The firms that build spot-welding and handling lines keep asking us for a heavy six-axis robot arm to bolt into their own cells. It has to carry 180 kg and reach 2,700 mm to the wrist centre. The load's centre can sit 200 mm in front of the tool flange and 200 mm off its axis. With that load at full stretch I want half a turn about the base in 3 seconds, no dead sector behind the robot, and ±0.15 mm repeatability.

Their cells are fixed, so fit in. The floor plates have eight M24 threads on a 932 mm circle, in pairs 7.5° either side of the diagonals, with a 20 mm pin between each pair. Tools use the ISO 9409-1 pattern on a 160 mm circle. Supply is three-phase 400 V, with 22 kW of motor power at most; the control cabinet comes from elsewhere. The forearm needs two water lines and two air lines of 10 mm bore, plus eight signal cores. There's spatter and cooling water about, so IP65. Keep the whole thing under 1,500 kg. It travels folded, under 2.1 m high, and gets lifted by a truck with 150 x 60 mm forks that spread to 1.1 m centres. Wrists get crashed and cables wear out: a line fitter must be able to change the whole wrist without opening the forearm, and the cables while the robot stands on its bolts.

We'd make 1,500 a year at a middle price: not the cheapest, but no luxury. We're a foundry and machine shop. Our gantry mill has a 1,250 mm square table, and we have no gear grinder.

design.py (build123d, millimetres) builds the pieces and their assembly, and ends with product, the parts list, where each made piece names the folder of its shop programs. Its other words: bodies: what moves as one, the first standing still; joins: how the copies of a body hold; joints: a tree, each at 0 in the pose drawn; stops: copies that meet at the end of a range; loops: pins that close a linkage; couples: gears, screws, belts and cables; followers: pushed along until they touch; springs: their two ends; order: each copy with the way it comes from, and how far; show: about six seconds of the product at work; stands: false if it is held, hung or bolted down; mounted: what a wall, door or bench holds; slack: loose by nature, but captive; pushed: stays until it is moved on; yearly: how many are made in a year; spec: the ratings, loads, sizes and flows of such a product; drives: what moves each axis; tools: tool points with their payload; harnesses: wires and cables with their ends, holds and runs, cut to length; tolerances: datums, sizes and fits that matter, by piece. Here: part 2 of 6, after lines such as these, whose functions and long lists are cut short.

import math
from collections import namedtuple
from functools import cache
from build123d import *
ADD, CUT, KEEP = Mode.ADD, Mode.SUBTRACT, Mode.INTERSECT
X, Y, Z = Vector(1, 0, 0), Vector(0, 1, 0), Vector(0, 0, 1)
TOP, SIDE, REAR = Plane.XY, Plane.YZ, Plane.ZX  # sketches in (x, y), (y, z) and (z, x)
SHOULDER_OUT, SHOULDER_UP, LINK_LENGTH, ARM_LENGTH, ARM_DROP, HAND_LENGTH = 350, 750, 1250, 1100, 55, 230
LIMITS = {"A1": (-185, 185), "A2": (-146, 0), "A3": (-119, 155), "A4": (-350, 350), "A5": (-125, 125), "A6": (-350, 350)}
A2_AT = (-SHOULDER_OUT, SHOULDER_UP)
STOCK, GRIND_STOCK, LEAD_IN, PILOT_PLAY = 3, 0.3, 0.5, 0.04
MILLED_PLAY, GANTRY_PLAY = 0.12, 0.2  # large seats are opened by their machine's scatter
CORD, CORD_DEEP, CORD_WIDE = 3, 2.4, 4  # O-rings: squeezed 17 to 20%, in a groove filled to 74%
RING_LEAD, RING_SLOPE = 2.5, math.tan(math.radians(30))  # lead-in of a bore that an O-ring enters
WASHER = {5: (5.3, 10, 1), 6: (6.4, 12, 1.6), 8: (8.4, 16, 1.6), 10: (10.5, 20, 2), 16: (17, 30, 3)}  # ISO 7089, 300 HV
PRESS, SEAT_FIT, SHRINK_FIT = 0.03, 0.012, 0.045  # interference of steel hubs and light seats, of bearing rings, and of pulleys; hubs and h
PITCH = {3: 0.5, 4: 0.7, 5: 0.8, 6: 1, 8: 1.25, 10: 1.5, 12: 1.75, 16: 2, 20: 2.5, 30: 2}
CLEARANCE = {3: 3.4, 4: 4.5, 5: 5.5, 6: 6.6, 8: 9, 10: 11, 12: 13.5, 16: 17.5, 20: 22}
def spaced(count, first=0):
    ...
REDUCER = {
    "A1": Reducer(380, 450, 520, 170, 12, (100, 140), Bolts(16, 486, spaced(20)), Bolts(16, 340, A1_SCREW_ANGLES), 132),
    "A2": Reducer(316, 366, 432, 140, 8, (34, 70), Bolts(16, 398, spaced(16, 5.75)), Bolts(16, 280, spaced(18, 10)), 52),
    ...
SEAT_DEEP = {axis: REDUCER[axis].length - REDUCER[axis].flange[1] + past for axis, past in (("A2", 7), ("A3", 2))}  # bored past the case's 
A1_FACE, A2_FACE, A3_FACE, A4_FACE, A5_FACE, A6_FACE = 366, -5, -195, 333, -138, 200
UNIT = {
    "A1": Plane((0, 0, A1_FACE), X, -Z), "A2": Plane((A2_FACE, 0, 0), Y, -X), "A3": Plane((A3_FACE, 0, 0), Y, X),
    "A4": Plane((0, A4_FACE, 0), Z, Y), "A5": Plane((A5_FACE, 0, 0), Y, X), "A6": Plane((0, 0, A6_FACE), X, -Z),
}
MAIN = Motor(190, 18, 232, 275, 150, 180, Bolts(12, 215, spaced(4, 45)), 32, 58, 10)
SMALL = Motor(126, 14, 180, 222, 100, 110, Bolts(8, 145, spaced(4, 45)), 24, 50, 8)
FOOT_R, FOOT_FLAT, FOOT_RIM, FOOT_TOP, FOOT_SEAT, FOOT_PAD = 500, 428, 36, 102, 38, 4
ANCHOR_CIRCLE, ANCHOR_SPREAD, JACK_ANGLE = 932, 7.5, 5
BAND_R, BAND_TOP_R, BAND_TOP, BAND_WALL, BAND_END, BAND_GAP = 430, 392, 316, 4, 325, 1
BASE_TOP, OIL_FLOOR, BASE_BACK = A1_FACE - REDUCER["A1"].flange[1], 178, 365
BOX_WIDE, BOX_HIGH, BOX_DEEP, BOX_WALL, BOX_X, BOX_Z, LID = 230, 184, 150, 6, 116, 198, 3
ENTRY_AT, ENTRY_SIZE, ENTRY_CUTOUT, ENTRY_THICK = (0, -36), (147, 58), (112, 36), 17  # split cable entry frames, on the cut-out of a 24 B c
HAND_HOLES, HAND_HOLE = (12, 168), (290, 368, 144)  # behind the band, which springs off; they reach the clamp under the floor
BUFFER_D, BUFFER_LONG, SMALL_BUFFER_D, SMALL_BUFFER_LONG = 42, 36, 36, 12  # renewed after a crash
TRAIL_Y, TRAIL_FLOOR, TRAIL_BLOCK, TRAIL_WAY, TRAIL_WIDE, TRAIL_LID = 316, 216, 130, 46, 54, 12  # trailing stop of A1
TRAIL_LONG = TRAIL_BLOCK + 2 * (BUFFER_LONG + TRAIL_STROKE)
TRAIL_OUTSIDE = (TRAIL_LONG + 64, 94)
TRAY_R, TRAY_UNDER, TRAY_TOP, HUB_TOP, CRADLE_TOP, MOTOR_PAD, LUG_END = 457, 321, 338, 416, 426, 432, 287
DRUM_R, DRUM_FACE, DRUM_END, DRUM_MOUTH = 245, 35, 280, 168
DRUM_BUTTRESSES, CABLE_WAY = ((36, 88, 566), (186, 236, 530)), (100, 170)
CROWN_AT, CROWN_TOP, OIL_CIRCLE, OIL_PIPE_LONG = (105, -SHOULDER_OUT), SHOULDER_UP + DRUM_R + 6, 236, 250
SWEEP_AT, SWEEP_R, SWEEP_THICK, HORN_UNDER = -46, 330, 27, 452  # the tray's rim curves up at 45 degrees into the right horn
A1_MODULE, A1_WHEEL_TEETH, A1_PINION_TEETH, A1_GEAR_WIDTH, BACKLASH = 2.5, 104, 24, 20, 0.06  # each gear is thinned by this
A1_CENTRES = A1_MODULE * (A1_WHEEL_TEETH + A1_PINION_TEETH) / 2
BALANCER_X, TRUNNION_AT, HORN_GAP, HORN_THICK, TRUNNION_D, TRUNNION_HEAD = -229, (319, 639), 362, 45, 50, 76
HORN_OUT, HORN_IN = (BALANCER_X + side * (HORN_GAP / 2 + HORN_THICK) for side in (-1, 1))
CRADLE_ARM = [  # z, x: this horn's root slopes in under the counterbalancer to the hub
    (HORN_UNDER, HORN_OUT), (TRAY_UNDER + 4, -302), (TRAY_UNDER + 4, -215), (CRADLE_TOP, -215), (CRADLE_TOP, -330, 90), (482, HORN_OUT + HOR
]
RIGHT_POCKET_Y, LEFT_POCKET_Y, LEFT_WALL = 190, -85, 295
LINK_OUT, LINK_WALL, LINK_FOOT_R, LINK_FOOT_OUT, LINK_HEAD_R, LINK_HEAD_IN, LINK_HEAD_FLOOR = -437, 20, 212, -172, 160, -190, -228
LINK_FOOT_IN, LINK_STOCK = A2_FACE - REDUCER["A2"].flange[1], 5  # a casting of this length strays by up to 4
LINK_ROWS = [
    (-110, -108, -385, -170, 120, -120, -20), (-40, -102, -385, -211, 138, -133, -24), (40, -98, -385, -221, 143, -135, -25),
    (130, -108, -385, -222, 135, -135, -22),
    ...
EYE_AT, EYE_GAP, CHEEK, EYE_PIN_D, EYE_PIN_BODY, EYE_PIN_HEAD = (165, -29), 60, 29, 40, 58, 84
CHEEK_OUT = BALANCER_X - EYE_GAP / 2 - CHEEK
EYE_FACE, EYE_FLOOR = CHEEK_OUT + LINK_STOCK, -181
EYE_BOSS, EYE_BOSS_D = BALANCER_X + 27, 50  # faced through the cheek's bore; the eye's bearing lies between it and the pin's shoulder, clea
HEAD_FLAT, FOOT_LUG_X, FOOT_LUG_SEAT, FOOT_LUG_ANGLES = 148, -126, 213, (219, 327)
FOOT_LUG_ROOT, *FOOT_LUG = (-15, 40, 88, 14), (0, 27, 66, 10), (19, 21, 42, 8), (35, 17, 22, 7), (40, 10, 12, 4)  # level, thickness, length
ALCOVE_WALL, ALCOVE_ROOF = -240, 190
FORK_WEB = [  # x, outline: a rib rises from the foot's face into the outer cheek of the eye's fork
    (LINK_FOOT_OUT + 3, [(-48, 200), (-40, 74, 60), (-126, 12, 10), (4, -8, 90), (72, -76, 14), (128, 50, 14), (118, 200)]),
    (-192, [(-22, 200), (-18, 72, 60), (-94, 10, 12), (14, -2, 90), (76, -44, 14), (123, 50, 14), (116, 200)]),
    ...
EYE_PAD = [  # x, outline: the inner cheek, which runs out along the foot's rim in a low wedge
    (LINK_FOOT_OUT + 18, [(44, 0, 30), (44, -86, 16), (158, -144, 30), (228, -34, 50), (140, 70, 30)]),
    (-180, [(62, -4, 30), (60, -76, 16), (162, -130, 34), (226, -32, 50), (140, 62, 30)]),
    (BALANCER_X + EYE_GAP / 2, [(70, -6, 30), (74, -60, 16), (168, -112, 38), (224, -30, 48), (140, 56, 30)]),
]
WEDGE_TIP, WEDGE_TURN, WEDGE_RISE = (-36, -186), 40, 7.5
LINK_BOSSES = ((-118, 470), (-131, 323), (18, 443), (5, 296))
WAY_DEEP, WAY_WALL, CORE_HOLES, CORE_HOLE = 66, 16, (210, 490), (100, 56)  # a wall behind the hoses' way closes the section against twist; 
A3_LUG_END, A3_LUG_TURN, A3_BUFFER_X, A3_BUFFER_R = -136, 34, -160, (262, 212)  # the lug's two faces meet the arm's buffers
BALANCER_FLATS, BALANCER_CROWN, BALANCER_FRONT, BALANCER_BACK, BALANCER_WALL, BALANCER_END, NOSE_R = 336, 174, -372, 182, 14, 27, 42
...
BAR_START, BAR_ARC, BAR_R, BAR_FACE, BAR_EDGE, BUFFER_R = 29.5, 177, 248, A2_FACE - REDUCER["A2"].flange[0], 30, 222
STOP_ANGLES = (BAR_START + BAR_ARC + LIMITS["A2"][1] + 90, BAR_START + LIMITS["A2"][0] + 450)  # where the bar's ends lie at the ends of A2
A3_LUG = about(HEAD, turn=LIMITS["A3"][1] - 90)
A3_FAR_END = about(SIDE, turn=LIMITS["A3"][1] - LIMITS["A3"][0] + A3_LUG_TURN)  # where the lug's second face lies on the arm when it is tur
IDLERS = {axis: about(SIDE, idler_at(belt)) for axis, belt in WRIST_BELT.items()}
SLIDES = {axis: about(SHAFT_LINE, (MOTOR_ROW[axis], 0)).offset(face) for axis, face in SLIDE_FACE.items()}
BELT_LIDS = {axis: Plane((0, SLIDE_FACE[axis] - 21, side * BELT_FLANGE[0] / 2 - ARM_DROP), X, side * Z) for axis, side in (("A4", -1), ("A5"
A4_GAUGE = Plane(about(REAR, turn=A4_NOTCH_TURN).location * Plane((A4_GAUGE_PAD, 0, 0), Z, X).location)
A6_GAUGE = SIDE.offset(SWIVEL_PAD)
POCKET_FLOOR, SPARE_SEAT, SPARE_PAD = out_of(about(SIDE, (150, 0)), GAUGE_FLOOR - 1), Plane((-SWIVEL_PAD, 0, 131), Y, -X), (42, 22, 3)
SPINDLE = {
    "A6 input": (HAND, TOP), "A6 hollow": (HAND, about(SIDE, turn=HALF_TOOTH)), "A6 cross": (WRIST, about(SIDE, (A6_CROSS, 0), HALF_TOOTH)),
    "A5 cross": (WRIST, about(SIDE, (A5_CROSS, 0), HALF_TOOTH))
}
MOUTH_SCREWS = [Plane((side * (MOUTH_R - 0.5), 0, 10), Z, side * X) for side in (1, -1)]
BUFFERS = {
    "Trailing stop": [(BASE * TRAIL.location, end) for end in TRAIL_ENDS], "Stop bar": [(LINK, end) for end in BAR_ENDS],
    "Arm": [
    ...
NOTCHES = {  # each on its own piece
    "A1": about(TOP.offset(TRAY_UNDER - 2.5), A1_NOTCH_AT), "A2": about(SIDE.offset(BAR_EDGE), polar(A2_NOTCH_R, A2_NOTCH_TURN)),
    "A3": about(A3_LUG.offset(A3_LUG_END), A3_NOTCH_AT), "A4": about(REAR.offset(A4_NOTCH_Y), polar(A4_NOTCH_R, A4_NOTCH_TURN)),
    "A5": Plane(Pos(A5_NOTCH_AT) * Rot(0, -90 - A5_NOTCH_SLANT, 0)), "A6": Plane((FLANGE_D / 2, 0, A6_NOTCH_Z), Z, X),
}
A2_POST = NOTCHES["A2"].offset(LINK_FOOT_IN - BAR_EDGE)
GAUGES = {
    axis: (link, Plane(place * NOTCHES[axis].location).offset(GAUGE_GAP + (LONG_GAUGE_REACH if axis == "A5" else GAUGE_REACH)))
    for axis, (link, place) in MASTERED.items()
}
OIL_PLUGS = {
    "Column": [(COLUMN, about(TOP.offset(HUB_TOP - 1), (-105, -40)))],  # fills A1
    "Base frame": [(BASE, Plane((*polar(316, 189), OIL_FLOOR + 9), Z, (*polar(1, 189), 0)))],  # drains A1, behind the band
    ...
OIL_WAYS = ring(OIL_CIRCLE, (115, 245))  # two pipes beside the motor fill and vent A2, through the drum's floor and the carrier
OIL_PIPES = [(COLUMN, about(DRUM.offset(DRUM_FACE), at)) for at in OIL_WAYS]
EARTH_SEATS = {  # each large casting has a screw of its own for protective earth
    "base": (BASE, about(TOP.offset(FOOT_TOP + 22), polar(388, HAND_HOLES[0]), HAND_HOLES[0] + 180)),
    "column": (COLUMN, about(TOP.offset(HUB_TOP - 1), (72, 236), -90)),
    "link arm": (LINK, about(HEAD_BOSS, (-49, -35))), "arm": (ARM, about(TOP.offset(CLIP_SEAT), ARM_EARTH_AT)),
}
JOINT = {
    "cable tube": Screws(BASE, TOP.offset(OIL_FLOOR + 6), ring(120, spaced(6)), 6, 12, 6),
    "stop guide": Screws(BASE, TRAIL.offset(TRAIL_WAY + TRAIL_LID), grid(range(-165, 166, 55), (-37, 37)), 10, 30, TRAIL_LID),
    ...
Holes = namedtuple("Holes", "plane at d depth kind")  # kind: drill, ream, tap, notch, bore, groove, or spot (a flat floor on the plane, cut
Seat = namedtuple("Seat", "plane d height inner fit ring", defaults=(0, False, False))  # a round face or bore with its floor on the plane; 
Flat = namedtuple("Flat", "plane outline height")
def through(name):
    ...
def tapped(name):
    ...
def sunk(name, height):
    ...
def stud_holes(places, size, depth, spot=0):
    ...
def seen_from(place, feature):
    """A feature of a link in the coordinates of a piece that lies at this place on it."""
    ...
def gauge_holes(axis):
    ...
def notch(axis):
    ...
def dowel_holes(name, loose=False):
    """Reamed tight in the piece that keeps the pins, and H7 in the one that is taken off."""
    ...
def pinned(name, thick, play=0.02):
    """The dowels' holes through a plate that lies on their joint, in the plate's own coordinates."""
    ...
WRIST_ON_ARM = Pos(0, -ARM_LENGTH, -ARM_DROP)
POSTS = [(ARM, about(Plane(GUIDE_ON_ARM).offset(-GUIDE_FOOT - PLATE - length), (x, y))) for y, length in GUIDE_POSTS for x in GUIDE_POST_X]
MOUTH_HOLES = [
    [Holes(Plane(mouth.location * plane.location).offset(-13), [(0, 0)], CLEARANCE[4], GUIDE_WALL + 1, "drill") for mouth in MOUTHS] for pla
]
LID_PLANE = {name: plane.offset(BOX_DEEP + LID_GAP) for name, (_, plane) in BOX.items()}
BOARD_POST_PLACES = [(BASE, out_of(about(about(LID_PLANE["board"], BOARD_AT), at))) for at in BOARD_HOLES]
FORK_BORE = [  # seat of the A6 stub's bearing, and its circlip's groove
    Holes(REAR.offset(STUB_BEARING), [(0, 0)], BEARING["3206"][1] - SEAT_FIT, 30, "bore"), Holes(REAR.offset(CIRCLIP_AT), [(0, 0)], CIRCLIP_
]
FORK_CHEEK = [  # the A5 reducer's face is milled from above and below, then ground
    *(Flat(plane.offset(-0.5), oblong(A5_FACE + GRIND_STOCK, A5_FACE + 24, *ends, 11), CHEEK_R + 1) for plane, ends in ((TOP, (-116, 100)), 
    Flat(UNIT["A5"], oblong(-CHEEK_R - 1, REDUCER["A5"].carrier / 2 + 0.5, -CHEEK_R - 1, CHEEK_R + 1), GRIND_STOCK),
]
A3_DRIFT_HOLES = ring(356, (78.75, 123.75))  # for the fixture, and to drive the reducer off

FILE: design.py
FEATURES = {
    "Base frame": [
        Seat(out_of(TOP), 2 * FOOT_R + 10, STOCK, 836), Seat(TOP.offset(BASE_TOP), 530, STOCK, 430),
        Seat(TOP.offset(BASE_TOP - 34), REDUCER["A1"].body + GANTRY_PLAY, 34, REDUCER["A1"].body - 2 * STOCK, True, True),
        Seat(TOP.offset(OIL_FLOOR), TUBE_FLANGE, 4, TUBE_BORE + 6, True),
        Seat(TOP.offset(OIL_FLOOR - CORD_DEEP), TUBE_RING + 2 * CORD + 0.4, CORD_DEEP, TUBE_BORE + 6),
        Holes(
            TOP.offset(FOOT_SEAT),
            ring(ANCHOR_CIRCLE, [a + s for a in spaced(4, 45) for s in (-ANCHOR_SPREAD, ANCHOR_SPREAD)]) + ring(ANCHOR_CIRCLE + 14, [JACK_ANGLE - 90]), 48, 4,
            "spot"
        ),
        Holes(TOP.offset(FOOT_SEAT), ring(ANCHOR_CIRCLE, [a + s for a in spaced(4, 45) for s in (-ANCHOR_SPREAD, ANCHOR_SPREAD)]), 26, FOOT_SEAT, "drill"),  # for M24
        Holes(TOP.offset(FOOT_SEAT + 1), ring(ANCHOR_CIRCLE, spaced(4, 45)), 20, FOOT_SEAT + 1, "ream"),
        Holes(TOP.offset(FOOT_SEAT), ring(ANCHOR_CIRCLE + 14, [JACK_ANGLE - 90]), 20, FOOT_SEAT + 2, "tap"),
        Holes(TOP.offset(FOOT_TOP), ring(796, (0, 50, 130, 180, 230, 310)), 8, 30, "drill"),  # for the fixture; they drain the room behind the band
        Flat(TRAIL.offset(TRAIL_WAY), square(*(size + 10 for size in TRAIL_OUTSIDE)), STOCK), Flat(TRAIL, square(TRAIL_LONG, TRAIL_WIDE, 11), TRAIL_WAY),
        *map(tapped, ("A1 case", "cable tube", "stop guide", "connector box", "board box", "holder 5", "band 1", "band 2", "band 3", "base earth")),
        *stud_holes(OIL_PLUGS["Base frame"], 16, 18), Holes(OIL_PLUGS["Base frame"][0][1], [(0, 0)], 12, 102, "drill"),
        Holes(TOP.offset(TRAIL_FLOOR + TRAIL_WAY), [A1_NOTCH_AT], NOTCH_POST_D, 16, "ream"),
    ],
    "Column": [
        Seat(UNIT["A1"], REDUCER["A1"].carrier, 6, 286, True), Flat(TOP.offset(MOTOR_PAD), oblong(-72, 260, -95, 104, 12), STOCK),
        Seat(out_of(MOTOR["A1"][1], 5), MAIN.pilot, 5, 76, True), Seat(TOP.offset(MOTOR_PAD - 12), 110, 12, 98, True),
        Seat(out_of(DRUM, A2_FACE), REDUCER["A2"].carrier, 6, 58, True), Seat(out_of(DRUM, A2_FACE + 10), 70, 10, 58, True),
        Seat(DRUM.offset(DRUM_FACE), 264, STOCK, 58), Seat(DRUM.offset(DRUM_FACE - 5), MAIN.pilot, 5, 58, True),
        *(Seat(plane, TRUNNION_HEAD + 8, STOCK, TRUNNION_D - 2 * STOCK) for plane in TRUNNIONS),
        *(Seat(plane.offset(-HORN_THICK), TRUNNION_D, HORN_THICK, TRUNNION_D - 2 * STOCK, True) for plane in TRUNNIONS),
        sunk("A1 carrier", 36), sunk("A2 carrier", STOCK), through("A1 carrier"), through("A2 carrier"),
        *(tapped(f"tray plate {k}")._replace(depth=20) for k in (1, 2)), Holes(DRUM.offset(DRUM_FACE + STOCK), ring(296, spaced(6)), 8, 52, "tap"),  # for the fixture, and to jack the reducer off
        *map(tapped, ("A1 motor", "A2 motor", "pocket 1", "pocket 2", "holder 6", "collar 3", "clip 3")),
        Holes(TOP.offset(CRADLE_TOP), [(-296, 240), (-276, 268)], 8, 22, "drill"),  # for the fixture; they drain the cradle
        Holes(TOP.offset(TRAY_TOP), ring(768, (50, 85, 115)), 8, TRAY_TOP - TRAY_UNDER, "drill"),  # for the fixture
        Holes(SIDE.offset(LEFT_WALL), grid((-115, 5), (500,)), 8, 30, "drill"),  # for the fixture, as in the horns
        *(Holes(SIDE.offset(plane.origin.X + inward), grid((200, 300), (540,)), 8, HORN_THICK, "drill") for plane, inward in zip(TRUNNIONS, (HORN_THICK, 0))),
        Holes(out_of(DRUM, DRUM_FACE), ring(424, (143, 158)), 16, 25, "tap"),  # for range limiters
        *(Holes(plane.offset(4), [(0, 0)], 10, 48, "tap") for _, plane in PIN_LOCKS), *gauge_holes("A1"), *gauge_holes("A2"), *stud_holes(OIL_PLUGS["Column"], 16, 22, 26),
        *stud_holes([EARTH_SEATS["column"]], 6, 12, 40),
        *stud_holes(OIL_PIPES, 12, 14), Holes(DRUM.offset(DRUM_FACE), OIL_WAYS, 6, DRUM_FACE - A2_FACE, "drill"),
        Holes(about(TOP.offset(CROWN_TOP), CROWN_AT), grid((-14, 14), (0,)), 6, 9, "tap"),
    ],
    "Link arm": [
        Seat(SIDE.offset(LINK_FOOT_IN), 440, LINK_STOCK, 350),
        Seat(SIDE.offset(LINK_FOOT_IN - SEAT_DEEP["A2"]), REDUCER["A2"].body + GANTRY_PLAY, SEAT_DEEP["A2"], REDUCER["A2"].body - 2 * LINK_STOCK, True, True),
        Seat(HEAD.offset(A3_FACE), REDUCER["A3"].carrier + GANTRY_PLAY, LINK_HEAD_IN - A3_FACE, 170, True),
        Seat(out_of(HEAD, LINK_HEAD_FLOOR), 254, LINK_STOCK, 180), Seat(out_of(EYE_LINE, EYE_FACE), EYE_PIN_HEAD + 4, LINK_STOCK, EYE_PIN_BODY - 2 * LINK_STOCK),
        Seat(A2_POST, 48, LINK_STOCK), Seat(out_of(EYE_LINE, EYE_BOSS), EYE_PIN_BODY, EYE_BOSS - EYE_FACE, 0, True),
        Seat(out_of(EYE_LINE, EYE_FLOOR), EYE_PIN_D, EYE_FLOOR - EYE_BOSS, 0, True), through("A3 carrier"), notch("A3"), Holes(A2_POST, [(0, 0)], A2_POST_D, 22, "ream"),
        *map(tapped, ("A2 case", "stop bar", "cable cover", "eye pin", "collar 1", "collar 2", "collar 4", "foot bracket", "link arm earth")),
        *stud_holes(OIL_PLUGS["Link arm"], 16, 31, 26),
        tapped("link bosses"), dowel_holes("foot lug 1"), dowel_holes("foot lug 2"),
        Holes(out_of(COVER, LINK_OUT - LINK_FOOT_OUT), grid(CORE_HOLES, (-16, 16)), 8, 50, "drill"),  # for the fixture; they drain the cable room
    ],
    "Stop bar": [
        Seat(out_of(SIDE, BAR_FACE), 2 * BAR_R + 10, STOCK, 360), sunk("stop bar", 2)._replace(d=WASHER[16][1] + 1), through("stop bar")._replace(depth=20),
        *stud_holes(BUFFERS["Stop bar"], 10, 13)
    ],
    "Foot lug": [Flat(out_of(TOP), square(38, 76), STOCK), dowel_holes("foot lug 1")._replace(plane=out_of(TOP), depth=12)],
    "Trailing stop": stud_holes(BUFFERS["Trailing stop"], 10, 13),
    "Foot bracket": [seen_from(FOOT_BRACKET, holes) for holes in (through("foot bracket"), tapped("holder 8")._replace(depth=CLAMP_PLATE + 2))],
    "Trunnion pin": [Holes(SIDE.offset(TRUNNION_D / 2), [(0, -HORN_THICK / 2)], 10.5, LOCK_DEEP - 0.5, "drill")],
    "Stop guide": [
        seen_from(TRAIL.offset(TRAIL_WAY), holes)
        for holes in (through("stop guide"), Holes(TOP.offset(TRAIL_FLOOR + TRAIL_WAY + TRAIL_LID), [A1_NOTCH_AT], NOTCH_POST_D + 1, TRAIL_LID, "drill"))
    ],
    "Notch post": [seen_from(NOTCHES["A1"], notch("A1"))],

    "A2 notch post": [seen_from(NOTCHES["A2"], notch("A2"))],
    "A4 gauge holder": [seen_from(A4_GAUGE, holes) for holes in (through("A4 gauge"), *stud_holes([GAUGES["A4"]], 8, PLATE + 3))] + [pinned("A4 gauge", PLATE, 0)],
    "A6 gauge holder": [seen_from(A6_GAUGE, holes) for holes in (through("A6 gauge"), *stud_holes([GAUGES["A6"]], 8, A6_GAUGE_THICK + 3))] + [pinned("A6 gauge", A6_GAUGE_THICK, 0)],
    "Motor slide": [seen_from(SLIDES["A4"], tapped("A4 motor")._replace(depth=SLIDE_THICK + 3))],
    "Sight block": [Holes(TOP.offset(SIGHT_BLOCK[2]), [(0, 0)], CLEARANCE[8], SIGHT_BLOCK[2], "drill")],
    "Gauge guard": [seen_from(POCKET_FLOOR, through("gauge guard"))],
    "Seat cover": [seen_from(SPARE_SEAT, through("seat cover"))],
    "Belt lid": [seen_from(BELT_LIDS["A5"], through("A5 belt lid"))],
    "Balancer housing": [
        Seat(REAR.offset(BALANCER_BACK), 410, STOCK, 270), Seat(out_of(REAR, BALANCER_FRONT - 24), 100, STOCK, 40),
        Seat(out_of(REAR, SPRING_SEAT + 19), GUIDE_BUSH[1], GUIDE_BUSH[2], GUIDE_BUSH[1] - 2 * STOCK, True),
        *(Seat(plane.offset(TRUNNION_FACE), 100, STOCK, 40) for plane in (SIDE, out_of(SIDE))),
        *(Seat(plane.offset(TRUNNION_FACE - 24), TRUNNION_BUSH[1], 24, 0, True) for plane in (SIDE, out_of(SIDE))), tapped("balancer lid"),
    ],
    "Balancer lid": [seen_from(REAR.offset(BALANCER_BACK), through("balancer lid"))],
    "Rod": [
        seen_from(REAR, tapped("piston")),
        *(Flat(Plane((side * ROD_FLATS / 2, 0, ROD_END - 70), Z, side * X), square(24, 48), (ROD_D - ROD_FLATS) / 2) for side in (1, -1)),  # for a spanner
    ],
    "Rod eye": [
        Seat(TOP.offset(-EYE_BEARING), BEARING["BS2 2208"][1] - 1.5 * PRESS, EYE_WIDE / 2 + EYE_BEARING, EYE_SHOULDER - 2 * STOCK, True),
        Seat(out_of(TOP, 1 - EYE_BEARING), EYE_SHOULDER, EYE_WIDE / 2 - EYE_BEARING + 1, EYE_SHOULDER - 2 * STOCK),
        Holes(Plane((0, ROD_START, 0), X, Y), [(0, 0)], ROD_D + 0.5, 8, "spot"), Holes(Plane((0, ROD_START, 0), X, Y), [(0, 0)], ROD_THREAD, 36, "tap"),
    ],
    "Arm": [
        Seat(out_of(SIDE, ARM_FACE), 384, STOCK, 296),
        Seat(out_of(SIDE, ARM_FACE + SEAT_DEEP["A3"]), REDUCER["A3"].body, SEAT_DEEP["A3"], REDUCER["A3"].body - 2 * STOCK, True, True),
        Seat(out_of(SIDE, -50), 70, 10, 58, True),
        Flat(SIDE.offset(ARM_MOTOR_FACE), square(216, 216, 12), STOCK), Seat(SIDE.offset(ARM_MOTOR_FACE - 5), MAIN.pilot, 5, 120, True),
        Flat(SHAFT_LINE.offset(ARM_BACK), square(440, 194), STOCK), Seat(SHAFT_LINE.offset(ARM_BACK - 12), BEARING["61909"][1] + MILLED_PLAY, 12, 60, True),
        Seat(out_of(SHAFT_LINE, ARM_NOSE), 210, STOCK, 100), Seat(out_of(SHAFT_LINE, ARM_NOSE + 7), HOUSING_PILOT + MILLED_PLAY, 7, 108, True),
        *map(tapped, ("A3 case", "A3 motor", "belt case", "interface box", "clamp plate")), seen_from(WRIST_ON_ARM.inverse(), tapped("wrist housing")),
        Holes(CLIPS[0][1], [(0, 0)], 32, 4, "spot"), tapped("clip 1"), *stud_holes(POSTS, 8, 15, 32), *stud_holes(BUFFERS["Arm"], 10, 21), *gauge_holes("A3"),
        *stud_holes(OIL_PLUGS["Arm"], 16, 21, 26), *stud_holes([EARTH_SEATS["arm"]], 6, 12, 32), dowel_holes("belt case"),
        Holes(SIDE.offset(ARM_FACE + 40), A3_DRIFT_HOLES, 16, 46, "spot"), Holes(SIDE.offset(ARM_FACE + 40), A3_DRIFT_HOLES, 8, 40 + STOCK, "drill"),
    ],
    "Belt case": [
        Flat(out_of(SHAFT_LINE, ARM_BACK), square(440, 194), STOCK), Seat(out_of(SHAFT_LINE, BELT_ROOF + 10), BEARING["61907"][1] + SEAT_FIT, 10, 48, True),
        dowel_holes("belt case", True), Flat(SHAFT_LINE.offset(MOTOR_FACE["A6"]), square(140, 170, 12), STOCK),
        Seat(out_of(MOTOR["A6"][1], 5), SMALL.pilot + MILLED_PLAY, 5, 80, True), tapped("A6 motor"),
        *(Flat(about(plane, (math.copysign(6, MOTOR_ROW[axis]), 0)), square(150, SLIDE_WIDE + 10, 12), STOCK) for axis, plane in SLIDES.items()),
        sunk("belt case", 3), through("belt case"), *map(tapped, ("clip 2", "A4 slide", "A5 slide", "A4 belt lid", "A5 belt lid")),
    ],
    "Wrist housing": [
        Seat(out_of(REAR, HOUSING_FACE), 240, STOCK, 176), Seat(out_of(REAR, HOUSING_FACE + 26), REDUCER["A4"].body + MILLED_PLAY, 26, 176, True, True),
        Seat(REAR.offset(HOUSING_BACK), 210, STOCK, 100), Seat(REAR.offset(HOUSING_BACK - 7), HOUSING_PILOT + MILLED_PLAY, 7, 108, True),
        tapped("A4 case"), sunk("wrist housing", 3)._replace(d=22), through("wrist housing"), tapped("A4 gauge"), dowel_holes("A4 gauge"),
    ],
    "Fork": [
        Flat(SIDE.offset(CASE_FACE), oblong(-84, A5_CROSS + 64, -84, 84), STOCK), dowel_holes("bearing bridge"),
        Seat(SIDE.offset(PIVOT_BEARING - 2), BEARING["61816"][1] + SEAT_FIT, 15, 90, True),  # H7: the outer ring floats
        *(Seat(about(SIDE, (y, 0)).offset(SLEEVE_SEAT), SLEEVE_FLANGE + 1, CASE_FACE - SLEEVE_SEAT, 50) for y in (A6_CROSS, A5_CROSS)),
        *(Seat(about(SIDE, (y, 0)).offset(44), SLEEVE_D, SLEEVE_SEAT - 44, 52, True) for y in (A6_CROSS, A5_CROSS)),
        Seat(out_of(SIDE, CHEEK_FLOOR), 176, CHEEK_FLOOR - CHEEK_FACE, 44),
        Seat(out_of(SIDE, A5_FACE + 1), REDUCER["A5"].bore, A5_FACE + 1 - CHEEK_FLOOR, 44, True),
        Seat(REAR.offset(NECK_BACK), 200, STOCK, 46), Seat(UNIT["A4"], REDUCER["A4"].carrier + MILLED_PLAY, NECK_BACK - A4_FACE, 46, True),
        Seat(REAR.offset(HUB_BEARING), BEARING["61909"][1] - SEAT_FIT, A4_FACE - HUB_BEARING, 56, True), Seat(REAR.offset(HUB_BEARING - 8), 63, 8, 56),
        *(Seat(about(plane, (-IDLER_THROW, 0)).offset(IDLER_FLOOR), 40, STOCK) for plane in IDLERS.values()), dowel_holes("wrist cover"),
        *FORK_BORE, *FORK_CHEEK, through("A5 carrier"), *map(tapped, ("neck", "cheek cap", "wrist cover", "A6 cross sleeve", "A5 cross sleeve", "gauge guard", "bearing bridge")),
        *(tapped(f"{axis} idler")._replace(depth=18) for axis in IDLERS), *gauge_holes("A5"), notch("A4"), *stud_holes(BUFFERS["Fork"], 8, 9, SMALL_BUFFER_D + 4),
        *stud_holes(OIL_PLUGS["Fork"], 16, 16, 26), *(Holes(plane, [(0, 0)], 12, 56, "drill") for _, plane in OIL_PLUGS["Fork"]),
    ],
    "Swivel": [
        Seat(out_of(SIDE, SWIVEL_FACE), 2 * SWIVEL_R + 4, STOCK, 184), Seat(out_of(SIDE, SWIVEL_FACE + 34), REDUCER["A5"].body + MILLED_PLAY, 34, 184, True, True),
        Seat(SIDE.offset(SLEEVE_SEAT), 2 * CASE_R + 4, STOCK, 50), Seat(SIDE.offset(44), SLEEVE_D, SLEEVE_SEAT - 44, 52, True),
        Seat(TOP.offset(SWIVEL_TOP), 230, STOCK, 160), Seat(TOP.offset(SWIVEL_TOP - 23), REDUCER["A6"].body + MILLED_PLAY, 23, 88, True, True),
        Seat(TOP.offset(SLEEVE_SEAT), SLEEVE_FLANGE + 1, STOCK, 50), Seat(TOP.offset(44), SLEEVE_D, SLEEVE_SEAT - 44, 52, True),
        *map(tapped, ("A5 case", "sight block", "A6 case", "A6 input sleeve", "A6 hollow sleeve", "A6 gauge", "seat cover")), dowel_holes("A6 gauge"), notch("A5"),
        *stud_holes(OIL_PLUGS["Swivel"], 16, 30, 26),
    ],
    "Wrist cover": [
        Flat(out_of(SIDE, CASE_FACE), oblong(-84, A5_CROSS + 64, -84, 84), STOCK),
        dowel_holes("wrist cover", True), sunk("wrist cover", COVER_DOME), through("wrist cover")
    ],
    "Box": [
        Flat(out_of(TOP), square(BOX_WIDE + 6, BOX_HIGH + 6), STOCK), Flat(TOP.offset(BOX_DEEP), square(BOX_WIDE + 6, BOX_HIGH + 6), STOCK),
        *(seen_from(BOX["board"][1], holes) for holes in (tapped("board lid"), through("board box"), through("Signal entry"))),
    ],
    "Connector lid": [
        *(
            seen_from(LID_PLANE["connector"], holes)
            for holes in (through("connector lid"), through("motor connector")._replace(plane=JOINT["motor connector"].plane.offset(-4), depth=LID))
        ),
        Holes(TOP.offset(LID), BASE_GLANDS, 20.5, LID, "drill"), Holes(TOP.offset(LID), [EARTH_STUD_AT], CLEARANCE[8], LID, "drill"),
    ],
    "Board lid": [
        *(seen_from(LID_PLANE["board"], holes) for holes in (through("board lid"), *stud_holes(BOARD_POST_PLACES, 3, 5))),
        Holes(TOP.offset(LID), BASE_SOCKETS, 20.5, LID, "drill")
    ],
    "Interface lid": [seen_from(LID_PLANE["interface"], through("interface lid")), Holes(TOP.offset(LID), ARM_COUPLINGS + AIR_OUTLETS + WATER_OUTLETS + ARM_SOCKETS, 20.5, LID, "drill")],
    "Tube flange": [through("cable tube")],
    "A1 wheel": [through("A1 wheel")],
    "Pocket plate": [seen_from(POCKETS[0], through("pocket 1"))],
    "Holder plate": [seen_from(TRAY_PLATES[0], holes) for holes in (through("tray plate 1"), tapped("holder 1")._replace(depth=CLAMP_PLATE + 2))],
    "Cable cover": [seen_from(COVER, through("cable cover"))],
    "Clamp plate": [seen_from(RING_PLATE, holes) for holes in (through("clamp plate"), *(tapped(f"holder {k}")._replace(depth=CLAMP_PLATE + 2) for k in (3, 4, 7)))],
    "Guide plate": [through("guide foot")._replace(plane=TOP.offset(-GUIDE_FOOT), depth=PLATE), through("guide plate"), Holes(TOP.offset(-GUIDE_FOOT), [(0, 10)], 12, PLATE, "drill")],
    "Guide mouth": [Holes(plane.offset(0.5), [(0, 0)], 7, 8, "drill") for plane in MOUTH_SCREWS],
    "Upper guide shell": [through("guide rim")._replace(depth=GUIDE_WALL), *MOUTH_HOLES[0]],
    "Lower guide shell": [through("guide rim")._replace(plane=TOP, depth=GUIDE_WALL), through("guide foot")._replace(plane=TOP.offset(GUIDE_WALL - GUIDE_FOOT), depth=GUIDE_WALL), *MOUTH_HOLES[1]],
    "Eye pin": [seen_from(out_of(EYE_LINE, EYE_FACE), through("eye pin"))],
    "Bearing sleeve": [through("A6 input sleeve")],
    "Pivot sleeve": [
        seen_from(SPINDLE["A6 hollow"][1], through("A6 hollow sleeve")),
        Holes(TOP.offset(PIVOT_END), ring(SLEEVE_SCREWS, spaced(2)), 5, 12, "tap"),  # for a puller
    ],
    "Bearing bridge": [
        Seat(out_of(TOP, BRIDGE_SEAT), BEARING["6002"][1] + SEAT_FIT, BRIDGE_SEAT, 26, True), pinned("bearing bridge", BRIDGE_THICK),
        *(seen_from(SIDE.offset(CASE_FACE), holes) for holes in (sunk("bearing bridge", 5.5), through("bearing bridge"))),
    ],
    "Cheek cap": [
        *(seen_from(out_of(SIDE, CHEEK_FLOOR), holes) for holes in (sunk("cheek cap", 9), through("cheek cap"))),
        Flat(TOP.offset(CAP_HIGH - CAP_FIELD), square(44, 44, 11), CAP_FIELD),  # sunk field for the rating plate
    ],
    "Tool flange": [
        sunk("A6 carrier", 11), through("A6 carrier"), Holes(TOP.offset(HAND_LENGTH), ring(FLANGE_CIRCLE, spaced(12)[1:]), 12, 18, "tap"),
        Holes(TOP.offset(HAND_LENGTH), ring(FLANGE_CIRCLE, [0]), FLANGE_PIN, 12, "ream"), notch("A6"),
    ],
}


# ================================================================ features


def shape(points, plane=TOP):
    """A closed sketch through points (u, v); a third number rounds that corner, or chamfers it if negative."""
    with BuildSketch(plane) as sketch:
        corners = [p[:2] for p in points]
        clockwise = sum(a[0] * b[1] - a[1] * b[0] for a, b in zip(corners, corners[1:] + corners[:1])) < 0
        Polygon(*(corners[::-1] if clockwise else corners), align=None)
        for u, v, radius in (p for p in points if len(p) == 3):
            corner = min(sketch.vertices(), key=lambda p: math.hypot(p.X - u, p.Y - v))
            (fillet if radius > 0 else chamfer)(corner, abs(radius))
    return sketch.sketch


def slab(plane, points, start, end, mode=ADD):
    """Extrudes an outline between two levels of a plane."""
    extrude(shape(points, plane.offset(start)), end - start, dir=plane.z_dir, mode=mode)


def pad(plane, points, start, end, radius):
    """A slab with the edges of both faces rounded."""
    with BuildPart() as body:
        slab(plane, points, start, end)
        fillet(body.faces().filter_by(plane).edges(), radius)
    add(body.part)


def disc(plane, d, start, end, at=((0, 0),), mode=ADD, bore=0):
    """Extrudes circles or rings between two levels of a plane."""
    with BuildSketch(plane.offset(start)) as sketch:
        with Locations(*at):
            Circle(d / 2)
            if bore:
                Circle(bore / 2, mode=CUT)
    extrude(sketch.sketch, end - start, dir=plane.z_dir, mode=mode)


def turned(plane, profile, mode=ADD, arc=360):
    """Revolves a profile of (radius, level) about a plane's normal."""
    revolve(shape(profile, Plane(plane.origin, plane.x_dir, -plane.y_dir)), Axis(plane.origin, plane.z_dir), arc, mode=mode)


def lofted(plane, sections, mode=ADD, ruled=False):
    """Lofts through (level, outline) sections."""
    loft([shape(points, plane.offset(level)) for level, points in sections], ruled=ruled, mode=mode)


def pear(plane, big, small, centres):
    """The outline round two circles of these radii, the second one along u."""
    lean = math.degrees(math.acos((big - small) / centres))
    a, b = polar(big, lean), polar(small, lean, (centres, 0))
    with BuildSketch(plane) as sketch:
        with BuildLine():
            ThreePointArc(a, (-big, 0), (a[0], -a[1]))
            Line((a[0], -a[1]), (b[0], -b[1]))
            ThreePointArc((b[0], -b[1]), (centres + small, 0), b)
            Line(b, a)
        make_face()
    return sketch.sketch


def limb(rows, wall=0, mode=ADD):
    """Lofts rounded sections along y; with a wall, the room inside."""
    lofted(REAR, [(y, oblong(z0 + wall, z1 - wall, x0 + wall, x1 - wall, r - wall)) for y, x0, x1, z0, z1, r in rows], mode)


def tool_body(feature):
    """What a feature takes out of its piece."""
    with BuildPart() as body:
        if isinstance(feature, Flat):
            slab(TOP, feature.outline, 0, feature.height + 0.5)
        elif isinstance(feature, Seat):
            r, top = feature.d / 2, feature.height
            mouth = [(r, top - LEAD_IN), (r + 2 * LEAD_IN, top + LEAD_IN)] if feature.fit else [(r, top + LEAD_IN)]
            if feature.ring:
                mouth = [(r, top - RING_LEAD), (r + (RING_LEAD + LEAD_IN) * RING_SLOPE, top + LEAD_IN)]
            turned(TOP, [(0, 0), (r, 0), *mouth, (0, top + LEAD_IN)])
        elif feature.kind in ("spot", "bore", "groove"):
            disc(TOP, feature.d, 0, feature.depth + 0.5 * (feature.kind != "groove"))
        elif feature.kind == "notch":
            turned(TOP, [(0, -feature.depth), (1, -feature.depth), (1, 1 - feature.d / 2), (feature.d / 2 + 0.5, 0.5), (0, 0.5)])
        else:
            disc(TOP, feature.d, -feature.depth - 0.5 * (feature.kind == "drill"), 0.5)
            if feature.kind == "tap":
                disc(TOP, core_hole(feature.d), -feature.depth - 2 * PITCH[feature.d], 0)
    return [feature.plane.location * Pos(*at) * body.part.solid() for at in getattr(feature, "at", [(0, 0)])]


def core_hole(size):
    return {8: 6.8, 12: 10.2}.get(size, size - PITCH[size])


def machine(features):
    """Cuts faces, bores and holes."""
    for kinds in ((Flat, Seat), (Holes,)):
        if bodies := [body for feature in features if isinstance(feature, kinds) for body in tool_body(feature)]:
            add(bodies, mode=CUT)


def key_outline(level, height, long):
    with BuildSketch(SIDE.offset(height)) as sketch:
        with Locations((0, level)):
            SlotOverall(long, KEY_WIDE, rotation=90)
    return sketch.sketch


def keyseats(seats):
    """Closed keyseats on the +x side of a shaft along z."""
    for d, level, long in seats:
        extrude(key_outline(level, d / 2 - KEY_SUNK, long), KEY_HIGH, mode=CUT)


def keyway_reach(bore):
    return bore / 2 + KEY_HIGH - KEY_SUNK + 0.2


def keyway(bore, start, end, wide=KEY_WIDE):
    """A hub's keyway on the +x side."""
    slab(TOP, oblong(0, keyway_reach(bore), -wide / 2, wide / 2), start, end, CUT)


def involute_outline(module, teeth, backlash, heights, play=0):
    """Involute teeth, 20 degrees, with one along +x; heights over the pitch circle, in modules."""
    pitch = module * teeth / 2
    base = pitch * math.cos(math.radians(20))

    def half(r):
        involute = [math.tan(a) - a for a in (math.acos(base / pitch), math.acos(min(base / r, 1)))]
        return math.degrees((math.pi * module / 2 - backlash) / (2 * pitch) + involute[0] - involute[1])

    radii = [pitch + module * k for k in heights]
    return [polar(r + play, angle + side * half(r)) for angle in spaced(teeth) for side in (-1, 1) for r in radii[::-side]]


def spur_outline(teeth):
    return involute_outline(A1_MODULE, teeth, BACKLASH, (-1.25, -0.7, -0.35, 0, 0.5, 1))


def spline_outline(name, play=0):
    return involute_outline(SPLINE_MODULE, SPLINE[name], -play, (-1.25, 0, 1.2 if play else 1), play)


def spline(name, start, end, mode=ADD):
    """A shaft's splined end, or the socket that takes it."""
    slab(TOP, spline_outline(name, SPLINE_PLAY * (mode == CUT)), start, end, mode)


# ================================================================ outer bodies of the castings


@cache
def base_skin():
    with BuildPart() as skin:
        turned(
            TOP,
            [
                (0, FOOT_PAD), (FOOT_R, FOOT_PAD), (FOOT_R - 2, FOOT_RIM, 6), (BAND_R + 8, FOOT_TOP, 8), (385, FOOT_TOP, 12), (274, BASE_TOP - 20, 12),
                (270, BASE_TOP + STOCK), (0, BASE_TOP + STOCK)
            ]
        )
        for angle in spaced(4, 45):  # pads under the anchor bolts
            turned(about(TOP, turn=angle - 13), oblong(425, FOOT_R - 1, -STOCK, FOOT_PAD), arc=26)
        for side in (1, -1):  # flats
            slab(
                REAR, [(-10, side * FOOT_FLAT), (60, side * FOOT_FLAT, 40), (FOOT_TOP + 8, side * (BAND_R + 4)), (FOOT_TOP + 8, side * 520), (-10, side * 520)],
                -300, 300, CUT
            )
        for angle in spaced(4, 45):  # bolt recesses
            lofted(about(TOP, turn=angle), [(FOOT_SEAT + 1, oblong(436, 560, -89, 89, 26)), (FOOT_TOP + 2, oblong(434, 560, -92, 92, 30))], CUT)
        lofted(about(TOP, turn=JACK_ANGLE - 90), [(FOOT_SEAT + 1, oblong(446, 560, -29, 29, 27)), (FOOT_TOP + 2, oblong(440, 560, -34, 34, 32))], CUT)
        for turn in BAND_SCREW_ANGLES:  # lugs for the band's screws
            turned(
                about(TOP, turn=turn - 2),
                [
                    (350, FOOT_TOP - 4), (BAND_R - BAND_WALL, FOOT_TOP - 4), (BAND_R - BAND_WALL, FOOT_TOP),
                    (BAND_R - BAND_WALL - 24 * BAND_SLOPE, FOOT_TOP + 24), (350, FOOT_TOP + 24)
                ],
                arc=4
            )
        slab(TOP, [(-150, 240), (150, 240), (226, 330, 10), (226, BASE_BACK), (-226, BASE_BACK), (-226, 330, 10)], FOOT_TOP - 10, BASE_TOP - 14)  # cable way to the boxes
        slab(TRAIL, square(*TRAIL_OUTSIDE, 12), -10, TRAIL_WAY + STOCK)  # way of the trailing stop
        disc(OIL_PLUGS["Base frame"][0][1], 36, -60, 0)
        slab(TOP, oblong(-226, 226, BASE_BACK, 400), FOOT_TOP, BASE_TOP, CUT)
    return skin.part


def a2_stop_outline():
    lean = math.radians(STOP_ANGLES[1] - STOP_ANGLES[0]) / 2  # each flank lies square to the buffer that meets it
    flank = [(170, 36), *((u, (u * math.sin(lean) - BUFFER_LONG) / math.cos(lean)) for u in (184, DRUM_R - 1))]
    return [(u, side * v, 3) for side in (1, -1) for u, v in flank[::side]]

@cache
def column_skin():
    drum = about(SIDE, A2_AT)
    horn = [(196, 590, 200), (288, 730, 14), (358, 723, 14), (388, 640, 60), (384, 585, 60)]
    start, rise = SWEEP_AT - SWEEP_R / 2, SWEEP_AT - TRAY_UNDER
    under = [(start, TRAY_UNDER), (SWEEP_AT, TRAY_UNDER, SWEEP_R)]
    over = [(rise + TRAY_TOP - SWEEP_THICK, TRAY_TOP, SWEEP_R - 40), (start, TRAY_TOP)]
    with BuildPart() as ramp:  # the tray's rim sweeps up into the right horn
        slab(SIDE, [*under, (rise + CRADLE_TOP, CRADLE_TOP), (rise + CRADLE_TOP - SWEEP_THICK, CRADLE_TOP), *over], HORN_OUT, -250)
        slab(SIDE, [*under, (rise + HORN_UNDER, HORN_UNDER), (322, HORN_UNDER, 24), *horn[::-1], *over], HORN_OUT, HORN_OUT + HORN_THICK)
        slab(TOP, [(-TRAY_R, 400), (-TRAY_R, -TRAY_R, TRAY_R), (10, -TRAY_R), (10, 400)], 300, 800, KEEP)
    with BuildPart() as root:
        slab(REAR, CRADLE_ARM, 22, 298)
        slab(SIDE, [(rise + z - SWEEP_THICK, z) for z in (TRAY_TOP, 500)] + [(start, 500)], HORN_OUT, 0, CUT)
    with BuildPart() as barrel:  # the shoulder drum; its mouth is cut on the slant
        turned(
            drum,
            [
                (0, A2_FACE - 6), (176, A2_FACE - 6), (178, DRUM_FACE, 4), (DRUM_R, DRUM_FACE, 6), (DRUM_R - 3, 185, 150), (DRUM_MOUTH + 10, DRUM_END),
                (0, DRUM_END)
            ]
        )
        slab(TOP, [(214, -600), (300, -100), (320, -100), (320, -600)], 450, 1050, CUT)
    with BuildPart() as skin:
        disc(TOP, 2 * TRAY_R, TRAY_UNDER, TRAY_TOP)
        slab(TOP, [(-500, start), (0, start), (0, 396), (300, 396), (300, 500), (-500, 500)], TRAY_UNDER, TRAY_TOP, CUT)
        turned(TOP, [(0, TRAY_UNDER), (396, TRAY_UNDER), (396, TRAY_TOP), (372, TRAY_TOP, 16), (346, HUB_TOP, 30), (0, HUB_TOP)])
        add(ramp.part)
        add(root.part)
        slab(TOP, oblong(-250, -3, 40, 298), 404, CRADLE_TOP)  # cradle under the counterbalancer
        pad(SIDE, [(110, 404), (110, 470), *horn, (300, 404, 30)], BALANCER_X + HORN_GAP / 2, HORN_IN, 5)
        for plane in TRUNNIONS:  # stock under the pins' heads
            disc(plane, TRUNNION_HEAD + 2, -1, STOCK)
        add(barrel.part)
        lofted(
            TOP,
            [
                (TRAY_TOP - 4, oblong(DRUM_FACE + 2, 250, -385, -200, 30)), (440, oblong(DRUM_FACE + 2, 244, -405, -200, 30)),
                (520, oblong(DRUM_FACE + 2, 228, -462, -190, 30)), (620, oblong(DRUM_FACE + 2, 200, -535, -165, 30))
            ]
        )
        slab(PEDESTAL_BOSS, [(-58, -36, 30), (58, -36, 30), (58, 60), (-58, 60)], -46, 0)
        for start, end, top in DRUM_BUTTRESSES:  # lead the drum's moment into the hub over the A1 carrier
            pad(SIDE, [(-245, HUB_TOP - 12), (-245, top - 30), (-196, top, 10), (-101, HUB_TOP + 15, 20), (-72, HUB_TOP + 15, 10), (-72, HUB_TOP - 12)], start, end, 5)
        disc(TOP, 76, SHOULDER_UP + 225, CROWN_TOP, [CROWN_AT])  # boss on the drum's crown
        slab(CLIPS[2][1], oblong(-32, 12, -11, 11, 8), HUB_TOP - 4 - CLIP_POST[2], 0)  # post of a cable clip
        slab(SIDE, [(-215, TRAY_TOP - 4), (-200, 515, 16), (30, 515, 16), (60, TRAY_TOP - 4)], LEFT_WALL - 30, LEFT_WALL)  # carries the left fork pocket
        slab(
            TOP, [(-64, -64, 24), (40, -64), (62, -94, 12), (A1_CENTRES + 98, -94, 12), (A1_CENTRES + 98, 94, 12), (62, 94, 12), (40, 64), (-64, 64, 50)],
            HUB_TOP - 4, MOTOR_PAD + STOCK
        )
        slab(about(drum, turn=A2_NOTCH_TURN), oblong(DRUM_R - 22, A2_NOTCH_R + 15, -15, 15, 8), DRUM_FACE, DRUM_FACE + 15)  # ear of the A2 gauge
        slab(about(drum, turn=sum(STOP_ANGLES) / 2), a2_stop_outline(), A2_FACE - 6, DRUM_FACE + 8)  # the A2 stop
    return skin.part


def link_section(row, wall=0):
    z, inner, shoulder, front, rear, edge_front, edge_rear = row
    return z, [(inner - wall, front + wall, 34 - wall), (inner - wall, rear - wall, 34 - wall), (shoulder + wall / 2, rear - wall, 100 - wall), (LINK_OUT + wall, edge_rear - wall / 2, 10),
               (LINK_OUT + wall, edge_front + wall / 2, 10), (shoulder + wall / 2, front + wall, 100 - wall)]


@cache
def link_skin():
    with BuildPart() as alcove:  # where the hoses enter, under the lip of the front wall
        slab(TOP, [(LINK_FOOT_OUT, -182), (-205, -200, 30), (-371, -200, 64), (-426, -137), (-480, -137), (-480, 260), (LINK_FOOT_OUT, 260)], -260, 200)
        floor = [(-260, LINK_FOOT_OUT), (15, LINK_FOOT_OUT, 140), (112, ALCOVE_WALL, 20), (ALCOVE_ROOF, ALCOVE_WALL, 6), (ALCOVE_ROOF, -480), (-260, -480)]
        slab(REAR, floor, -260, 260, KEEP)
    with BuildPart() as wedge:
        slope = Plane(about(SIDE.offset(LINK_FOOT_OUT), WEDGE_TIP, WEDGE_TURN).location * Rot(0, WEDGE_RISE, 0))
        pad(slope, [(-16, 0, 8), (164, 24, 8), (200, -110, 8), (-16, -110, 8)], 0, 40, 5)
        turned(SIDE, [(0, LINK_FOOT_OUT + 20), (LINK_FOOT_R - 3, LINK_FOOT_OUT + 20), (LINK_FOOT_R - 5, LINK_FOOT_OUT - 4, 30), (LINK_FOOT_R - 24, -204), (0, -204)], KEEP)
    with BuildPart() as skin:
        lofted(TOP, [link_section(row) for row in LINK_ROWS])
        slab(
            REAR,
            [
                (-260, LINK_FOOT_OUT), (-105, LINK_FOOT_OUT, 120), (-42, -214, 20), (-14, -280, 110), (112, -362, 160), (168, -412, 60), (212, -445),
                (212, -480), (-260, -480)
            ],
            -300, 300, CUT
        )
        fillet([edge for edge in skin.edges(Select.LAST) if edge.geom_type != GeomType.LINE and edge.bounding_box().max.Z < 215], 8)
        slab(REAR, [(915, -447), (1085, -338, 120), (1165, -322, 24), (1215, -258, 60), (1260, -252), (1260, -480), (915, -480)], -300, 300, CUT)
        add(alcove.part, mode=CUT)
        turned(
            SIDE,
            [
                (0, LINK_FOOT_IN + LINK_STOCK), (217, LINK_FOOT_IN + LINK_STOCK), (217, -90), (LINK_FOOT_R + 2, -94), (LINK_FOOT_R - 2, LINK_FOOT_OUT, 14),
                (0, LINK_FOOT_OUT)
            ]
        )
        turned(about(SIDE, (0, LINK_LENGTH)), [(0, LINK_HEAD_IN), (LINK_HEAD_R, LINK_HEAD_IN, 4), (LINK_HEAD_R, -264, 16), (0, -264)])
        cheek = [(-10, 202), (0, 18, 60), (168, -102, 46), (238, -30, 46), (140, 70, 60), (118, 202)]
        pad(SIDE, cheek, CHEEK_OUT, CHEEK_OUT + CHEEK, 8)  # fork for the counterbalancer's eye, on a web that flares into the foot
        lofted(SIDE, FORK_WEB)
        lofted(SIDE, EYE_PAD)
        add(wedge.part)
        slab(about(A2_POST, turn=A2_NOTCH_TURN), [(-60, -30), (14, -13, 10), (14, 13, 10), (-60, 30)], -28, -2)  # ear of the A2 notch post
        disc(A2_POST, 24, -3, LINK_STOCK)
        for plane in FOOT_LUGS:
            lofted(plane, [(level, square(*section)) for level, *section in (FOOT_LUG_ROOT, FOOT_LUG[0])])
        for y, z in LINK_BOSSES:  # bosses for a customer's brackets
            turned(about(SIDE, (y, z)), [(0, LINK_OUT), (13, LINK_OUT, 2), (17, LINK_OUT + 26), (0, LINK_OUT + 26)])
        for turn in (45, 135):
            slab(about(HEAD, turn=turn), oblong(HEAD_FLAT, 200, -90, 90), -300, LINK_HEAD_IN, CUT)
        slab(A3_LUG, oblong(-292, -226, SHELF_UNDER - BUFFER_LONG - 60, SHELF_UNDER - BUFFER_LONG, 6), -205, A3_LUG_END)  # meets the A3 buffers
        slab(about(A3_LUG, turn=A3_LUG_TURN), oblong(-240, -190, 0, 76, 4), -205, A3_LUG_END)
    return skin.part


def hexagon(grow=0):
    """The counterbalancer's section in (z, x): upright flats, a crown above and below."""
    half, crown = BALANCER_FLATS / 2 + grow, BALANCER_CROWN + grow
    flat = half * math.tan(math.radians(30)) - 4
    return [(flat, half, 14), (-flat, half, 14), (-crown - 12, 0, 110), (-flat, -half, 14), (flat, -half, 14), (crown + 12, 0, 110)]


@cache
def balancer_skin():
    with BuildPart() as skin:
        slab(REAR, hexagon(-4), BALANCER_FRONT, BALANCER_BACK + STOCK)
        for start, end in ((BALANCER_FRONT, BALANCER_FRONT + 22), (-66, -50), (BALANCER_BACK - 16, BALANCER_BACK + STOCK)):  # hoops
            slab(REAR, hexagon(3), start, end)
        disc(REAR, 20, BALANCER_FRONT + 10, BALANCER_BACK - 5, [(z, x) for z in (-87, 87) for x in (-158, 158)])  # beads on the edges
        for angle in spaced(6):  # ribs from the nose to the corners
            slab(Plane(about(REAR, turn=angle).location * Plane.XZ.location), [(30, BALANCER_FRONT - 16), (176, BALANCER_FRONT + 1), (30, BALANCER_FRONT + 1)], -4, 4)
        disc(SIDE, 92, -TRUNNION_FACE - STOCK, TRUNNION_FACE + STOCK)
        turned(
            REAR,
            [
                (0, BALANCER_FRONT - 24 - STOCK), (NOSE_R, BALANCER_FRONT - 24 - STOCK), (NOSE_R, BALANCER_FRONT - 8, 4), (130, BALANCER_FRONT),
                (0, BALANCER_FRONT)
            ]
        )
        slab(about(SIDE, CROWN_BEVEL_AT, CROWN_BEVEL_TURN), oblong(-20, 40, 0, 40), -100, 100, CUT)
    return skin.part


@cache
def arm_skin():
    with BuildPart() as skin:
        limb(ARM_ROWS)
        disc(about(REAR, (-ARM_DROP, 0)), 2 * ARM_TUBE_R, ARM_NOSE - STOCK, ARM_NOSE + 38)
        turned(SIDE, [(0, ARM_FACE - STOCK), (188, ARM_FACE - STOCK), (188, -100, 8), (168, -46, 12), (0, -46)])  # barrel of the A3 reducer
        slab(SIDE, square(204, 204, 20), 50, ARM_MOTOR_FACE + STOCK)
        slab(TOP, [(-184, -338, 12), (-60, -338), (-60, -186), (-88, -186), (-130, -228, 30), (-184, -228, 12)], SHELF_UNDER, ARM_SHELF)  # lug of the A3 buffer
        gusset = [(SHELF_UNDER + 2, -137), (SHELF_UNDER + 2, -70), (-70, -70), (-70, -96), (SHELF_UNDER, -131, SHELF_ROOT), (SHELF_UNDER, -137)]
        slab(REAR, gusset, ARM_WEBS[0], ARM_WEBS[1] + ARM_WEB)
        slab(A3_FAR_END, [(-236, -BUFFER_LONG, 4), (-236, -70, 10), (-205, -100, 10), (-130, -100), (-130, -BUFFER_LONG)], -184, -84)  # lug of the other
        disc(SIDE, 388, -190, ARM_FACE - STOCK, mode=CUT)
        for tip, start, end in ((-18, ARM_FACE - 2, -118), (26, -120, -70)):  # ear of the A3 gauge and its rib
            slab(about(about(SIDE, turn=LIMITS["A3"][1] - 90), A3_NOTCH_AT), oblong(tip, 114, -18, 18, 8), start, end)
        slab(SHAFT_LINE, square(*BELT_FLANGE, 24), ARM_BACK - 26, ARM_BACK + STOCK)
        slab(SHAFT_LINE, square(440, 194), ARM_BACK + STOCK, ARM_BACK + 30, CUT)
        slab(REAR, oblong(-146, 56, 50, 228, 14), ARM_BOX_AT[1], ARM_BOX_AT[1] + 18)  # carries the interface box
        for y, length in GUIDE_POSTS:
            disc(Plane(GUIDE_ON_ARM), 30, -GUIDE_FOOT - PLATE - length - 36, -GUIDE_FOOT - PLATE - length + 1, [(x, y) for x in GUIDE_POST_X])
        disc(TOP, 28, CLIP_SEAT - 24, CLIP_SEAT + 1, [CLIP_AT, ARM_EARTH_AT])
    return skin.part


SHIELDS = [Plane(Rot(0, 0, turn) * Plane.XZ.location) for turn in (0, 90, 180)]  # shield-shaped pads round the swivel's barrel


def shield(grow=0, low=SHIELD_ENDS[0]):
    half, high = SHIELD_WIDE / 2 + grow, SHIELD_ENDS[1]
    return [(-half, high + grow), (-half, low - grow, half - 1), (half, low - grow, half - 1), (half, high + grow)]


def front_field(grow=0, top=SWIVEL_TOP + STOCK):
    stem, wing = SHIELD_WIDE / 2 + 4 + grow, FIELD_HALF + min(grow, BARREL_GAP)
    half = [(wing, top), (wing, FIELD_WING + 8 - grow, 8), (stem, FIELD_WING - 1.5 * grow, 6), (stem, FIELD_LOW - 2.5 * grow, stem - 2)]
    return [(side * u, *rest) for side in (1, -1) for u, *rest in half[::side]]


@cache
def fork_skin():
    with BuildPart() as skin:
        limb(FORK_ROWS)
        disc(REAR, 2 * NECK_R, 312, NECK_BACK + STOCK)
        turned(SIDE, [(0, CHEEK_FACE), (CHEEK_R - 3, CHEEK_FACE, 4), (CHEEK_R, A5_FACE + 5), (0, A5_FACE + 5)])
        loft([pear(SIDE.offset(x), CASE_R - less, CASE_TAIL_R - less / 4, A5_CROSS) for x, less in ((CASE_IN - 5, 8), (CASE_FACE + STOCK, 0))])
        slab(about(REAR, turn=A4_NOTCH_TURN), [(76, -18), (A4_NOTCH_R + 8, -8, 6), (A4_NOTCH_R + 8, 8, 6), (76, 18)], 320, A4_NOTCH_Y)  # ear of the A4 notch
        disc(SIDE, 2 * SWIVEL_R + 12, A5_FACE + STOCK, CASE_IN, mode=CUT)  # room for the swivel
        disc(SIDE, 2 * SWIVEL_R + 38, SWIVEL_FACE - 3, -60, mode=CUT)  # for its lug
        for angle in LIMITS["A5"]:  # and for its barrel at both ends of A5
            folded = Rot(angle + 90, 0, 0)
            turned(Plane(folded), BARREL_WAY, CUT)
            for plane, low in zip(SHIELDS, (FIELD_LOW, SHIELD_ENDS[0], SHIELD_ENDS[0])):
                slab(Plane(folded * plane.location), shield(BARREL_GAP, low), 60, SWIVEL_PAD + BARREL_GAP, CUT)
            slab(Plane(folded * SHIELDS[0].location), oblong(-FIELD_HALF - 6, FIELD_HALF + 6, 40, SWIVEL_TOP + 8, 6), 60, FIELD_FACE + BARREL_GAP, CUT)
        for angle in (-CORNER_PASS, CORNER_PASS):  # and where it passes the left cheek's corners
            turned(Plane(Rot(angle + 90, 0, 0)), BARREL_WAY, CUT)
        slab(POCKET_FLOOR, square(36, 88, 17), 0, 50, CUT)  # pocket of the gauge cartridge
    return skin.part


@cache
def swivel_skin():
    with BuildPart() as skin:
        turned(TOP, SWIVEL_BARREL)
        lofted(SHIELDS[0], [(FIELD_FACE - below, front_field(grow)) for below, grow in ((44, 9), (14, 3.5), (0, 0))], ruled=True)
        pad(SHIELDS[0], shield(low=FIELD_LOW + 4), 90, SWIVEL_PAD, 2)
        for side in (1, -1):  # a raised triangle on each side of the front shield
            slab(SHIELDS[0], [(side * 29, 113, 1), (side * 49, 124, 1), (side * 29, 135, 1)], 90, FIELD_FACE + 2)
        for plane in SHIELDS[1:]:
            slab(plane, shield(), 60, SWIVEL_PAD)
        disc(SIDE, 2 * CASE_R + 8, SLEEVE_SEAT, 130, mode=CUT)
        disc(SIDE, 2 * SWIVEL_R + 10, -130, SWIVEL_FACE + 1, mode=CUT)
        turned(
            SIDE,
            [
                (0, SWIVEL_FACE - STOCK), (SWIVEL_R, SWIVEL_FACE - STOCK), (SWIVEL_R, -66), (SWIVEL_R - 2, -63), (SWIVEL_R - 3, 12, 80), (76, SLEEVE_SEAT - 4),
                (74, SLEEVE_SEAT + STOCK), (0, SLEEVE_SEAT + STOCK)
            ]
        )
        lofted(TOP, [(-116, oblong(-3, 40, -20, 20, 10)), (-70, oblong(-9, 46, -28, 28, 16))])  # boss of the drain plug
        slab(SPARE_SEAT, square(*SPARE_PAD), -8, 0)  # pad of the seat cover
        slab(Plane(NOTCHES["A5"].location * REAR.location), [(0, -6), (0, 6), (-11, 14), (-28, 4), (-11, -11, 3)], -16, 16)  # lug of the A5 notch
    return skin.part


# ================================================================ castings as poured, with their cored rooms and machining stock


@cache
def base_casting():
    with BuildPart() as casting:
        add(base_skin())
        turned(TOP, [(0, -10), (422, -10), (418, 78, 24), (376, 84, 20), (292, OIL_FLOOR - 16, 24), (0, OIL_FLOOR - 16)], CUT)
        pilot = REDUCER["A1"].body / 2 - STOCK
        turned(  # oil room
            TOP,
            [
                (0, OIL_FLOOR + 4), (76, OIL_FLOOR + 4), (80, OIL_FLOOR), (pilot - 2, OIL_FLOOR, 8), (pilot, BASE_TOP - 34), (pilot, BASE_TOP + 10),
                (0, BASE_TOP + 10)
            ],
            CUT
        )
        disc(TOP, TUBE_D + 4, 100, BASE_TOP, mode=CUT)
        slab(TOP, oblong(-16, 16, TRUNK_Y - 48, TRUNK_Y + 48, 12), BASE_BOSS, OIL_FLOOR - 10)
        disc(EARTH_SEATS["base"][1], 24, -26, 0)
        slab(TOP, [(-110, 230), (110, 230), (206, 336), (206, 346), (-206, 346), (-206, 336)], 80, OIL_FLOOR - 18, CUT)
        for plane in ENTRY.values():
            slab(plane, square(*(size + 8 for size in ENTRY_SIZE), 8), -30, 10, CUT)
        near, far, wide = HAND_HOLE
        for angle in HAND_HOLES:
            slab(about(TOP, turn=angle), oblong(near, far, -wide / 2, wide / 2, 30), 60, BASE_TOP, CUT)
        slab(TOP, [(-150, 286), (150, 286), (196, 340), (-196, 340)], 120, BOX_Z - 4, CUT)
        slab(TRAIL, square(TRAIL_LONG - 2 * STOCK, TRAIL_WIDE - 2 * STOCK, 8), STOCK, TRAIL_WAY + 10, CUT)
    return casting.part
